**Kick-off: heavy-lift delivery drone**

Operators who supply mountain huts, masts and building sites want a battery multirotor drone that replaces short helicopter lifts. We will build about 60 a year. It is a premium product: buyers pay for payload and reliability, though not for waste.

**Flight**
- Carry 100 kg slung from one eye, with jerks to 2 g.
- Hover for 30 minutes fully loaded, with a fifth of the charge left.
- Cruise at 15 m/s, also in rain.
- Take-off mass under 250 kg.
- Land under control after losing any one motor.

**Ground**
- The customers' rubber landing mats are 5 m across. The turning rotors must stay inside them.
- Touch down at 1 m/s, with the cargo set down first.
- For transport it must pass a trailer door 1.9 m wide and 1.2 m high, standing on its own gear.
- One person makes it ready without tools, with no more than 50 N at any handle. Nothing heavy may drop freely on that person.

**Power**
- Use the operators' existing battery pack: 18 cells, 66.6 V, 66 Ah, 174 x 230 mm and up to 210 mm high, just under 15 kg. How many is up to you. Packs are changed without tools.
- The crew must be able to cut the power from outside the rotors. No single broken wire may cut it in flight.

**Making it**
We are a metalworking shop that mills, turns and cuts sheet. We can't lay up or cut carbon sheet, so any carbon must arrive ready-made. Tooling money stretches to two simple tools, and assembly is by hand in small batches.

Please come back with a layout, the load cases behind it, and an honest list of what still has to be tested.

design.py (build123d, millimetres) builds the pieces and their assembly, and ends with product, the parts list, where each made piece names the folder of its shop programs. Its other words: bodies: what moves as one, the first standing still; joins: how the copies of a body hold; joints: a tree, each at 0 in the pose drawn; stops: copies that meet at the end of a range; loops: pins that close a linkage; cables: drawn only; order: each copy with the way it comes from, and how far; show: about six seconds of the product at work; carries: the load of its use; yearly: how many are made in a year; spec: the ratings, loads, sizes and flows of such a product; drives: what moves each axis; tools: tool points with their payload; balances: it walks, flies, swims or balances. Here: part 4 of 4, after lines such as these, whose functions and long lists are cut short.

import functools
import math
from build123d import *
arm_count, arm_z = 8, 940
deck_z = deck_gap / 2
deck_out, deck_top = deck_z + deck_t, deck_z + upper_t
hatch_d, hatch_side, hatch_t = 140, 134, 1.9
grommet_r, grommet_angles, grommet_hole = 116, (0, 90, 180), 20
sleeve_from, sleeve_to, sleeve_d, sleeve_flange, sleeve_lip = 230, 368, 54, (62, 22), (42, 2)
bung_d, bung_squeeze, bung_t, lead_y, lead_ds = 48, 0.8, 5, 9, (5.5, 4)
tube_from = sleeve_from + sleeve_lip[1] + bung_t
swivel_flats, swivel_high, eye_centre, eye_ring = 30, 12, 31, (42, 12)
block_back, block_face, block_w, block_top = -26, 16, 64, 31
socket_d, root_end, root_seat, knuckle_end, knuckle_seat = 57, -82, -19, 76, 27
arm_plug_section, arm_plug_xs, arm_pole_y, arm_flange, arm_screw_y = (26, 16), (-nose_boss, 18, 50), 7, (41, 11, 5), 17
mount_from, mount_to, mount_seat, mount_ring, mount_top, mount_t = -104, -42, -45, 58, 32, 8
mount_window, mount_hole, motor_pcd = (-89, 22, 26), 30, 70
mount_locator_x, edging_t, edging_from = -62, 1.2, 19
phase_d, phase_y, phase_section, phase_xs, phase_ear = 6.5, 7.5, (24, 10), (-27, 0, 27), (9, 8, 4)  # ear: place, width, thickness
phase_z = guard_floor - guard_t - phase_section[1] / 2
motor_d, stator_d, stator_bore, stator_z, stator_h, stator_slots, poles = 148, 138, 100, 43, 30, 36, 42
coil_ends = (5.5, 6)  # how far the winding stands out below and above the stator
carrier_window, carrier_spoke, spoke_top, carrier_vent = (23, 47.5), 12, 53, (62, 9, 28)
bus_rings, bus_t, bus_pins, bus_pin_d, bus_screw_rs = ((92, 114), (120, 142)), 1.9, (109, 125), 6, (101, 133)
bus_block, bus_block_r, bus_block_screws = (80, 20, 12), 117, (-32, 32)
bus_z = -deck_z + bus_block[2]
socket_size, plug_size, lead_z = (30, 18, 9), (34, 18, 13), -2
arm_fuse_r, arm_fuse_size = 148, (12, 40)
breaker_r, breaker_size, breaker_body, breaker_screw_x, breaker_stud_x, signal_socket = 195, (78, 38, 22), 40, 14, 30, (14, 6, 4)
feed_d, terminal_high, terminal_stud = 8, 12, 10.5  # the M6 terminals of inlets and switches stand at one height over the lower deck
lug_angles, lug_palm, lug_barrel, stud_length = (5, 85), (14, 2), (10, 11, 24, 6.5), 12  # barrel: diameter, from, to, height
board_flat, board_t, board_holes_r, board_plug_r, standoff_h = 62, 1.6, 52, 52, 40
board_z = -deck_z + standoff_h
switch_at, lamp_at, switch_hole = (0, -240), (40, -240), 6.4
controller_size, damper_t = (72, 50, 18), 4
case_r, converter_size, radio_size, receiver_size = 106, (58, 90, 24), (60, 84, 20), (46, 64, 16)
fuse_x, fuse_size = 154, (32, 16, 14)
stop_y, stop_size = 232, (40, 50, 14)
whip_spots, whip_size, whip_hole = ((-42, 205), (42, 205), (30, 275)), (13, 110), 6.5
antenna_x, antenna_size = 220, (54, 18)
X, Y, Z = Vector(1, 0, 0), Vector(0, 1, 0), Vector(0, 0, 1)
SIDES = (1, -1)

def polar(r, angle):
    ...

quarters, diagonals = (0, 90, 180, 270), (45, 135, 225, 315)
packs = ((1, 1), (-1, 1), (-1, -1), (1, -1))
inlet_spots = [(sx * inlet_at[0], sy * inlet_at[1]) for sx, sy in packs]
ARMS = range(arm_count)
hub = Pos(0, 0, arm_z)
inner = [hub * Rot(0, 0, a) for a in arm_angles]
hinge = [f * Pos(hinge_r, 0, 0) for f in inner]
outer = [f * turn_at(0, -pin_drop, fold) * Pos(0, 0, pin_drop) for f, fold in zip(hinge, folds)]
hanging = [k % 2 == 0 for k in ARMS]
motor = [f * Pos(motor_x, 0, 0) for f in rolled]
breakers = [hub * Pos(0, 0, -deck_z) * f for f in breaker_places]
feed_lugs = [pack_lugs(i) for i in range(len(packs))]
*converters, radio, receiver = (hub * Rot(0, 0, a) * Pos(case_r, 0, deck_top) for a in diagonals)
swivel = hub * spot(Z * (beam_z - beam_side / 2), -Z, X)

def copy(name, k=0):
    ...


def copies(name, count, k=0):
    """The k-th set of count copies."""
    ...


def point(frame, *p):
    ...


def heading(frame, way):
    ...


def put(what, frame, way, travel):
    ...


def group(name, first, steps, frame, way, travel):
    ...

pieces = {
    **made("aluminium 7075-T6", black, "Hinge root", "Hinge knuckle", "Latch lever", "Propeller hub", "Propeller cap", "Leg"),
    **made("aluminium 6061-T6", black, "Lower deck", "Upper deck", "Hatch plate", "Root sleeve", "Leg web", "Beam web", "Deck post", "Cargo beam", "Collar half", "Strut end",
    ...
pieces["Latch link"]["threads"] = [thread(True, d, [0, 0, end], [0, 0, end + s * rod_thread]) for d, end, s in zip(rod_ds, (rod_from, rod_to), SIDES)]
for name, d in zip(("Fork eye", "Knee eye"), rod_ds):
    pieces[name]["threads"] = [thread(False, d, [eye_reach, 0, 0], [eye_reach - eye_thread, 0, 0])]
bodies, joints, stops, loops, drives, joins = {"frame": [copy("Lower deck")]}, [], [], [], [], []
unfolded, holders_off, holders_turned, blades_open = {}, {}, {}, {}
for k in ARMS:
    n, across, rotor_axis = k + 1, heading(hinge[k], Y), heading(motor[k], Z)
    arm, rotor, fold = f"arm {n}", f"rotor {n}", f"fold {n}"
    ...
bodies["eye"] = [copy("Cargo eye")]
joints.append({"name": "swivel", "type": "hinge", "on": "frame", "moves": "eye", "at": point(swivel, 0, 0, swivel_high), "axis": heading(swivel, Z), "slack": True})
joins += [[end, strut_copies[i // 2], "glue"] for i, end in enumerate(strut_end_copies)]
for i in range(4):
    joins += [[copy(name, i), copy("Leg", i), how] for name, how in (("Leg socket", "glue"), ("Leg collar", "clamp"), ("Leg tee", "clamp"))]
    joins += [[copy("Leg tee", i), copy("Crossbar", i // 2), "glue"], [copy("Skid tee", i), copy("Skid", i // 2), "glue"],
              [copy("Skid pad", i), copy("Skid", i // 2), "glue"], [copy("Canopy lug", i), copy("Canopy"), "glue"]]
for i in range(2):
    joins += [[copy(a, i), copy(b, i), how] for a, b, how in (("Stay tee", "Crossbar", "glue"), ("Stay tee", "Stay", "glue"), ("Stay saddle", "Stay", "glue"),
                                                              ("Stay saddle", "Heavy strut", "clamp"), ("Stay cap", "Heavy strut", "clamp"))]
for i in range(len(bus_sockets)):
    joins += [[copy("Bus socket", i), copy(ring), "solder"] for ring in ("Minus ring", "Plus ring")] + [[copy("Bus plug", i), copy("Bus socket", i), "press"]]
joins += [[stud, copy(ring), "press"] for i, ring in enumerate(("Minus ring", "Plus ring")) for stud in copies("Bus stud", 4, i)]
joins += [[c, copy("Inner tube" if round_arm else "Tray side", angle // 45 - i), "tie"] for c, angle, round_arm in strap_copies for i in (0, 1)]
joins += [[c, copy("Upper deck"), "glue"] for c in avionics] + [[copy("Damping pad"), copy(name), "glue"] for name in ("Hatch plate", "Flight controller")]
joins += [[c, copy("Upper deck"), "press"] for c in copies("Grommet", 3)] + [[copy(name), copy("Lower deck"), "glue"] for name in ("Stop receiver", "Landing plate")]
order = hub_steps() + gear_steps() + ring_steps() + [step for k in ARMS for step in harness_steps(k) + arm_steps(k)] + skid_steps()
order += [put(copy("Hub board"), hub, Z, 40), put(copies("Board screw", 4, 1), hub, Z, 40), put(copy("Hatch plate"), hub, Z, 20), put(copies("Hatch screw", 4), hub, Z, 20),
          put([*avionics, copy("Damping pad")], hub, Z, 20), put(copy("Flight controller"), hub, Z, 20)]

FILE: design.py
order += group("canopy", copy("Canopy"), [put(copies("Canopy lug", 4), hub, -Z, 25)], hub, Z, 110)
order += [{"put": [copy("Canopy screw", i)], "path": [[0, 0, -40], heading(Rot(0, 0, a), Vector(600, 100, -40))]} for i, a in enumerate(quarters)]


def lead_through(d, colour, *stations):
    """A cable through stations of (body, frame, point, direction)."""
    return {"d": d, "finish": f"{colour} rubber", "through": [[body, point(frame, *p), heading(frame, Vector(way).normalized())] for body, frame, p, way in stations]}


def hub_lead(d, colour, *stations):
    """A cable through stations of (point, direction) on the hub, or (point, direction, frame)."""
    return lead_through(d, colour, *(("frame", frame[0] if frame else hub, p, way) for p, way, *frame in stations))


plug_face, board_top = bus_block_r + plug_size[0] / 2, board_z + board_t
controller_z, fuse_z, over_leads = deck_top + hatch_t + damper_t + 9, deck_top + 9, 23
board_plugs = {"pulses": (0, 33), "CAN": (0, 24), "status": (0, 15), "stop": (0, 5), "stop return": (0, -5), "switch": (10, -33), "switch return": (-10, -33)}
supply_plugs, pack_plugs = [(s * 19, 26) for s in SIDES], [(sx * 32, sy * 11.5) for sx, sy in packs]

# Rails:  66.6 V from four 18-cell packs, which bring their own fuse and cell protection; 440 A in loaded hover at 231 kg, 1320 A for 3 s at full throttle.
#         Three 25 mm2 leads a pack (110 A, 330 A peak), each with a bend and two lugs, are bolted on studs: minus from the inlet to its ring, plus from the inlet
#         through the pack switch to its ring. Sleeved 10 mm2 silicone pairs (55 A, 166 A peak) go on to the eight speed controllers, each through its own
#         100 A fuse and the connector at the hinge. The plug in the nose holds them, and the 50 mm that a fold takes lies in a loose wave in the inner tube.
#         Each pack switch runs on its own pack (2 W), between its input stud and a 0.5 mm2 lead, fused 1 A, to the minus stud of that pack's inlet.
#         Two isolated converters, each behind a 5 A fuse, draw on two different packs ahead of their switches.
#         5 V from both: flight controller, which feeds the RTK receiver and its antennas.   12 V from both: hub board and stop receiver; from one: radio and its fan.
# Motors: each has its own sensorless speed controller, and three 16 mm2 phase leads (84 A, 165 A peak) that meet in a plug under the cowl; no brake, no encoder.
# Signal: one four-core lead an arm (throttle pulse, ground, CAN pair). Pulses and CAN leave the flight controller by separate leads and cross the hub board
#         on bare tracks, with no chip between; a controller that loses its pulses obeys CAN. The radio has two antennas under the hub, the stop receiver one.
#         Signal ground floats: converters and controllers' inputs are isolated from the packs, and each arm's ground core has a 125 mA fuse besides.
# Status: each pack switch reports by a state contact, and with its pack on a second CAN bus (current, voltage, cells). The flight controller arms only with all four
#         on the bus, and limits the throttle and lands if one drops out. A red lamp beside the toggle, straight across the rings, shows the crew a live bus.
# Stop:   the pack switches cut the bus, and stay as they were last set, so that an open wire or a lost supply changes nothing in flight. Their inputs get 11.1 V.
#         They close only on the pilot's START, sent from outside the rotors, and only with the locking toggle at ARM. To open them, both ends of the OFF input must be
#         switched, by two contacts on separate leads and plugs: the two STOP relays, or the toggle's two poles at SAFE, which the flight controller blocks in flight.
#         One bridge or chafed core therefore cuts nothing, and shows on a watch line before the next take-off.
cables = []
supply_x, phase_x, lead_out_x = mount_window[0] - 5, mount_window[0] + 5.5, carrier_vent[0]

for k in ARMS:
    arm, flip = f"arm {k + 1}", -1 if hanging[k] else 1
    cables.append(hub_lead(lead_ds[0], "red", ((plug_face, lead_y - 3, lead_z), X, inner[k]), ((arm_fuse_r, lead_y - 3, lead_z), X, inner[k])))
    starts = {1: [(arm_fuse_r + arm_fuse_size[1], lead_y, lead_z)], -1: [(plug_face, -lead_ds[0], lead_z)], 0: [(r, 0, board_top + 2.5) for r in (board_plug_r, plug_face)]}
    for side, d, colour in ((1, lead_ds[0], "red"), (-1, lead_ds[0], "black"), (0, lead_ds[1], "grey")):
        y = side * lead_ds[0]
        cables.append(lead_through(d, colour, *(("frame", inner[k], p, X) for p in (*starts[side], (sleeve_from, side * lead_y, 0), (tube_from + 5, side * lead_y, 0))),
                                   ("frame", hinge[k], (root_end, y, 0), X), ("frame", hinge[k], (block_back, y, 4), X),
                                   (arm, outer[k], (arm_plug_xs[0], side * arm_pole_y, 0), X)))
        cables.append(lead_through(d, colour, (arm, outer[k], (arm_plug_xs[2], side * arm_pole_y, 0), X), (arm, motor[k], (supply_x - 24, flip * y, -4), X),
                                   *((arm, motor[k], (supply_x, flip * y, z), Z) for z in (edging_from + 1, mount_top))))
    for y in (-phase_y, 0, phase_y):
        cables.append(lead_through(phase_d, "black", *((arm, motor[k], (phase_x, y, z), -Z) for z in (mount_top, edging_from + 1)),
                                   *((arm, motor[k], (x, y, z), X) for x, z in ((phase_x + 24, -4), (phase_xs[0], phase_z)))))
        cables.append(lead_through(phase_d, "black", (arm, motor[k], (phase_xs[2], y, phase_z), X), (arm, motor[k], (lead_out_x - 25, y, phase_z), X),
                                   *((arm, motor[k], (lead_out_x, y, z), Z) for z in (phase_z + 25, stator_z - coil_ends[0]))))

lug_mouth, breaker_top = (lug_barrel[2], 0, lug_barrel[3]), breaker_size[2] + signal_socket[2]
for i, (sx, sy) in enumerate(packs):
    for colour, start, end in zip(("black", "red", "red"), feed_lugs[i][::2], feed_lugs[i][1::2]):
        cables.append(hub_lead(feed_d, colour, (lug_mouth, X, start), (lug_mouth, -X, end)))
    cables += [hub_lead(4, "grey", ((3, 0, breaker_top), Z, breakers[i]), *(((sx * x, sy * y, over_leads), (-sx, -sy, 0)) for x, y in ((115, 120), (48, 30))),
                        ((*pack_plugs[i], board_top + 2), -Z)),
               hub_lead(3, "grey", ((*inlet_spots[i], terminal_high + signal_socket[2] - deck_z), Z), ((sx * 178, sy * 74, 16), (-sx, sy * 1.4, 0)),
                        ((-4, 0, breaker_top), -Z, breakers[i])),
               hub_lead(2, "black", ((0, 0, terminal_stud), Z, feed_lugs[i][0]), ((sx * 184, sy * 80, 18), (-sx, sy * 1.4, 0)),
                        ((-6, -2 * sx * sy, breaker_top), -Z, breakers[i]))]
for r, colour, x in zip(bus_screw_rs, ("black", "red"), (-1.5, 1.5)):
    cables.append(hub_lead(2, colour, ((*polar(r, diagonals[3]), bus_z + bus_t + 2.2), Z), ((*polar(r + 20, diagonals[3] - 12), 17), (-0.5, -1, 0)),
                           ((lamp_at[0] + x, lamp_at[1] + 35, 17), -Y), ((lamp_at[0] + x, lamp_at[1], 14 - deck_out), -Z)))

converter_end, controller_side = converter_size[1] / 2, controller_size[0] / 2
# The converters' leads, the pack switches' minus leads and the lamp's end in small ring terminals under the inlets' nuts and the rings' screws
for s, converter_frame, plug, six in zip(SIDES, converters, supply_plugs, feed_lugs):
    fuse_end = s * (fuse_x - fuse_size[0] / 2)
    red, black_lead = ([((lug_barrel[1] + 3, 0, lug_barrel[3] + lug_barrel[0] / 2), Z, lug), ((s * 180, past, high), X * -s), ((s * (grommet_r + 16), y, high), X * -s),
                        *(((s * (grommet_r + 3), y, z), Z) for z in (deck_z - 2, deck_top))] for lug, past, y, high in ((six[2], 24, -1, 12), (six[0], 14, 3, 17)))
    cables += [
        hub_lead(3, "red", *red, ((fuse_end, -1, fuse_z + 3), X * s)),
        hub_lead(3, "red", ((s * (fuse_x + 8), fuse_size[1] / 2, fuse_z), Y), ((20, -s * converter_end, 8), Y * s, converter_frame)),
        hub_lead(3, "black", *black_lead, ((4, -s * converter_end, 16), Y * s, converter_frame)),
        hub_lead(3, "red", ((-converter_size[0] / 2, 0, 14), -X, converter_frame), ((s * controller_side, 15, controller_z), X * -s)),
        hub_lead(3, "red", ((8, s * converter_end, 18), Y * s, converter_frame), *(((s * 4.5, grommet_r + 2, z), -Z) for z in (deck_top + 2, deck_z - 4)),
                 ((s * 20, grommet_r - 20, 14), -Y), ((s * 20, 46, over_leads), -Y), ((*plug, board_top + 2), -Z)),
    ]
for s, name in zip(SIDES, ("pulses", "CAN")):
    cables.append(hub_lead(4, "grey", ((s * 8, controller_size[1] / 2, controller_z), Y), ((s * 3, grommet_r - 20, controller_z + 4), Y),
                           *(((s * 3, grommet_r - 3, z), -Z) for z in (deck_top + 2, deck_z - 2)), ((s * 12, grommet_r - 22, 16), -Y), ((s * 10, 48, over_leads + 2), -Y),
                           ((*board_plugs[name], board_top + 2), -Z)))
for i, (x, y) in enumerate(whip_spots[:2]):
    cables.append(hub_lead(3, "black", ((4 + 12 * i, -radio_size[1] / 2, 16), -Y, radio), *(((-grommet_r + 3 - 4 * i, -3 - i, z), -Z) for z in (deck_top + 2, deck_z - 2)),
                           ((-grommet_r + 10 - 4 * i, 20, over_leads - 6), Y), ((x - 22, y - 45, over_leads - 3), (1, 1, 0)), ((x, y, 10 - deck_out), -Z)))
cables += [
    hub_lead(4, "grey", ((0, controller_size[1] / 2, controller_z + 3), Y), ((0, grommet_r - 16, controller_z + 10), Y),
             *(((0, grommet_r + 4.5, z), -Z) for z in (deck_top + 2, deck_z - 4)), ((-9, grommet_r - 20, 9), -Y), ((-15, 60, 17), -Y), ((-6, 36, over_leads + 6), -Y),
             ((*board_plugs["status"], board_top + 2), -Z)),
    hub_lead(3, "grey", ((-controller_side, -15, controller_z), -X), ((-radio_size[0] / 2, 0, 14), X, radio)),
    hub_lead(3, "red", ((-18, converter_end, 11), Y, converters[1]), ((-18, -radio_size[1] / 2, 11), Y, radio)),
    *(hub_lead(3, colour, ((controller_side, y - 10, controller_z), X), ((-receiver_size[0] / 2, y, 11), X, receiver)) for y, colour in ((-8, "red"), (0, "black"), (8, "grey"))),
    hub_lead(3, "black", ((12, receiver_size[1] / 2, 6), Y, receiver), ((fuse_x, -36, deck_top + 6), X),
             ((*polar(antenna_size[0] / 2, 225), 6), (1, 1, 0), hub * Pos(antenna_x, 0, deck_top))),
    hub_lead(3, "black", ((0, -receiver_size[1] / 2, 6), -Y, receiver), *(((*polar(150, a), deck_top + 6), (*polar(1, a - 90), 0)) for a in (255, 210)),
             ((*polar(antenna_size[0] / 2, 315), 6), (-1, 1, 0), hub * Pos(-antenna_x, 0, deck_top))),
    *(hub_lead(3, "black", ((switch_at[0], switch_at[1] + s * 2.5, 18 - deck_out), Z), ((s * 14, switch_at[1] + 40, 20), Y), ((s * 14, -hatch_d / 2, 20), Y),
               ((*board_plugs[name], board_top + 2), -Z)) for s, name in zip(SIDES, ("switch", "switch return"))),
    hub_lead(3, "black", ((-14, stop_y - stop_size[1] / 2, 7 - deck_z), -Y), ((-26, 150, 8), -Y), ((-26, 40, over_leads + 4), -Y), ((*board_plugs["stop return"], board_top + 2), -Z)),
    *(hub_lead(2, colour, ((14 + x, stop_y - stop_size[1] / 2, 7 - deck_z), -Y), ((26 + x, 150, 8), -Y), ((26 + x, 50, over_leads + 4), -Y),
               ((x, board_plugs["stop"][1], board_top + 2), -Z)) for x, colour in ((-2.5, "red"), (0, "black"), (2.5, "grey"))),
    hub_lead(3, "black", ((12, stop_y, stop_size[2] - deck_z), Z), ((20, stop_y + 20, 2), (0.4, 1, 0)), ((*whip_spots[2], 10 - deck_out), -Z)),
]

cargo_point = point(swivel, 0, 0, swivel_high + eye_centre + (eye_ring[0] - eye_ring[1]) / 2)
product = {
    "name": "Heavy-lift delivery multirotor",
    "yearly": 60,
    "pieces": pieces,
    "bodies": bodies,
    "joins": joins,
    "joints": joints,
    "stops": stops,
    "loops": loops,
    "drives": drives,
    "tools": [{"on": copy("Cargo eye"), "at": cargo_point, "payload_kg": 100}],
    "balances": True,
    "carries": [{"on": [copy("Cargo eye")], "newtons": 1000}, {"on": copies("Tray side", arm_count), "newtons": 600}],
    "cables": cables,
    "order": order,
    "show": [
        {"move": unfolded, "seconds": 1.6},
        {"move": holders_off, "seconds": 0.6},
        {"move": holders_turned, "seconds": 0.4},
        {"move": blades_open, "seconds": 0.8},
        {"move": {drive["joint"]: 1440 for drive in drives}, "seconds": 2.6, "steady": True},
    ],
    "spec": {"grams": 72000, "volts": 66.6},
}
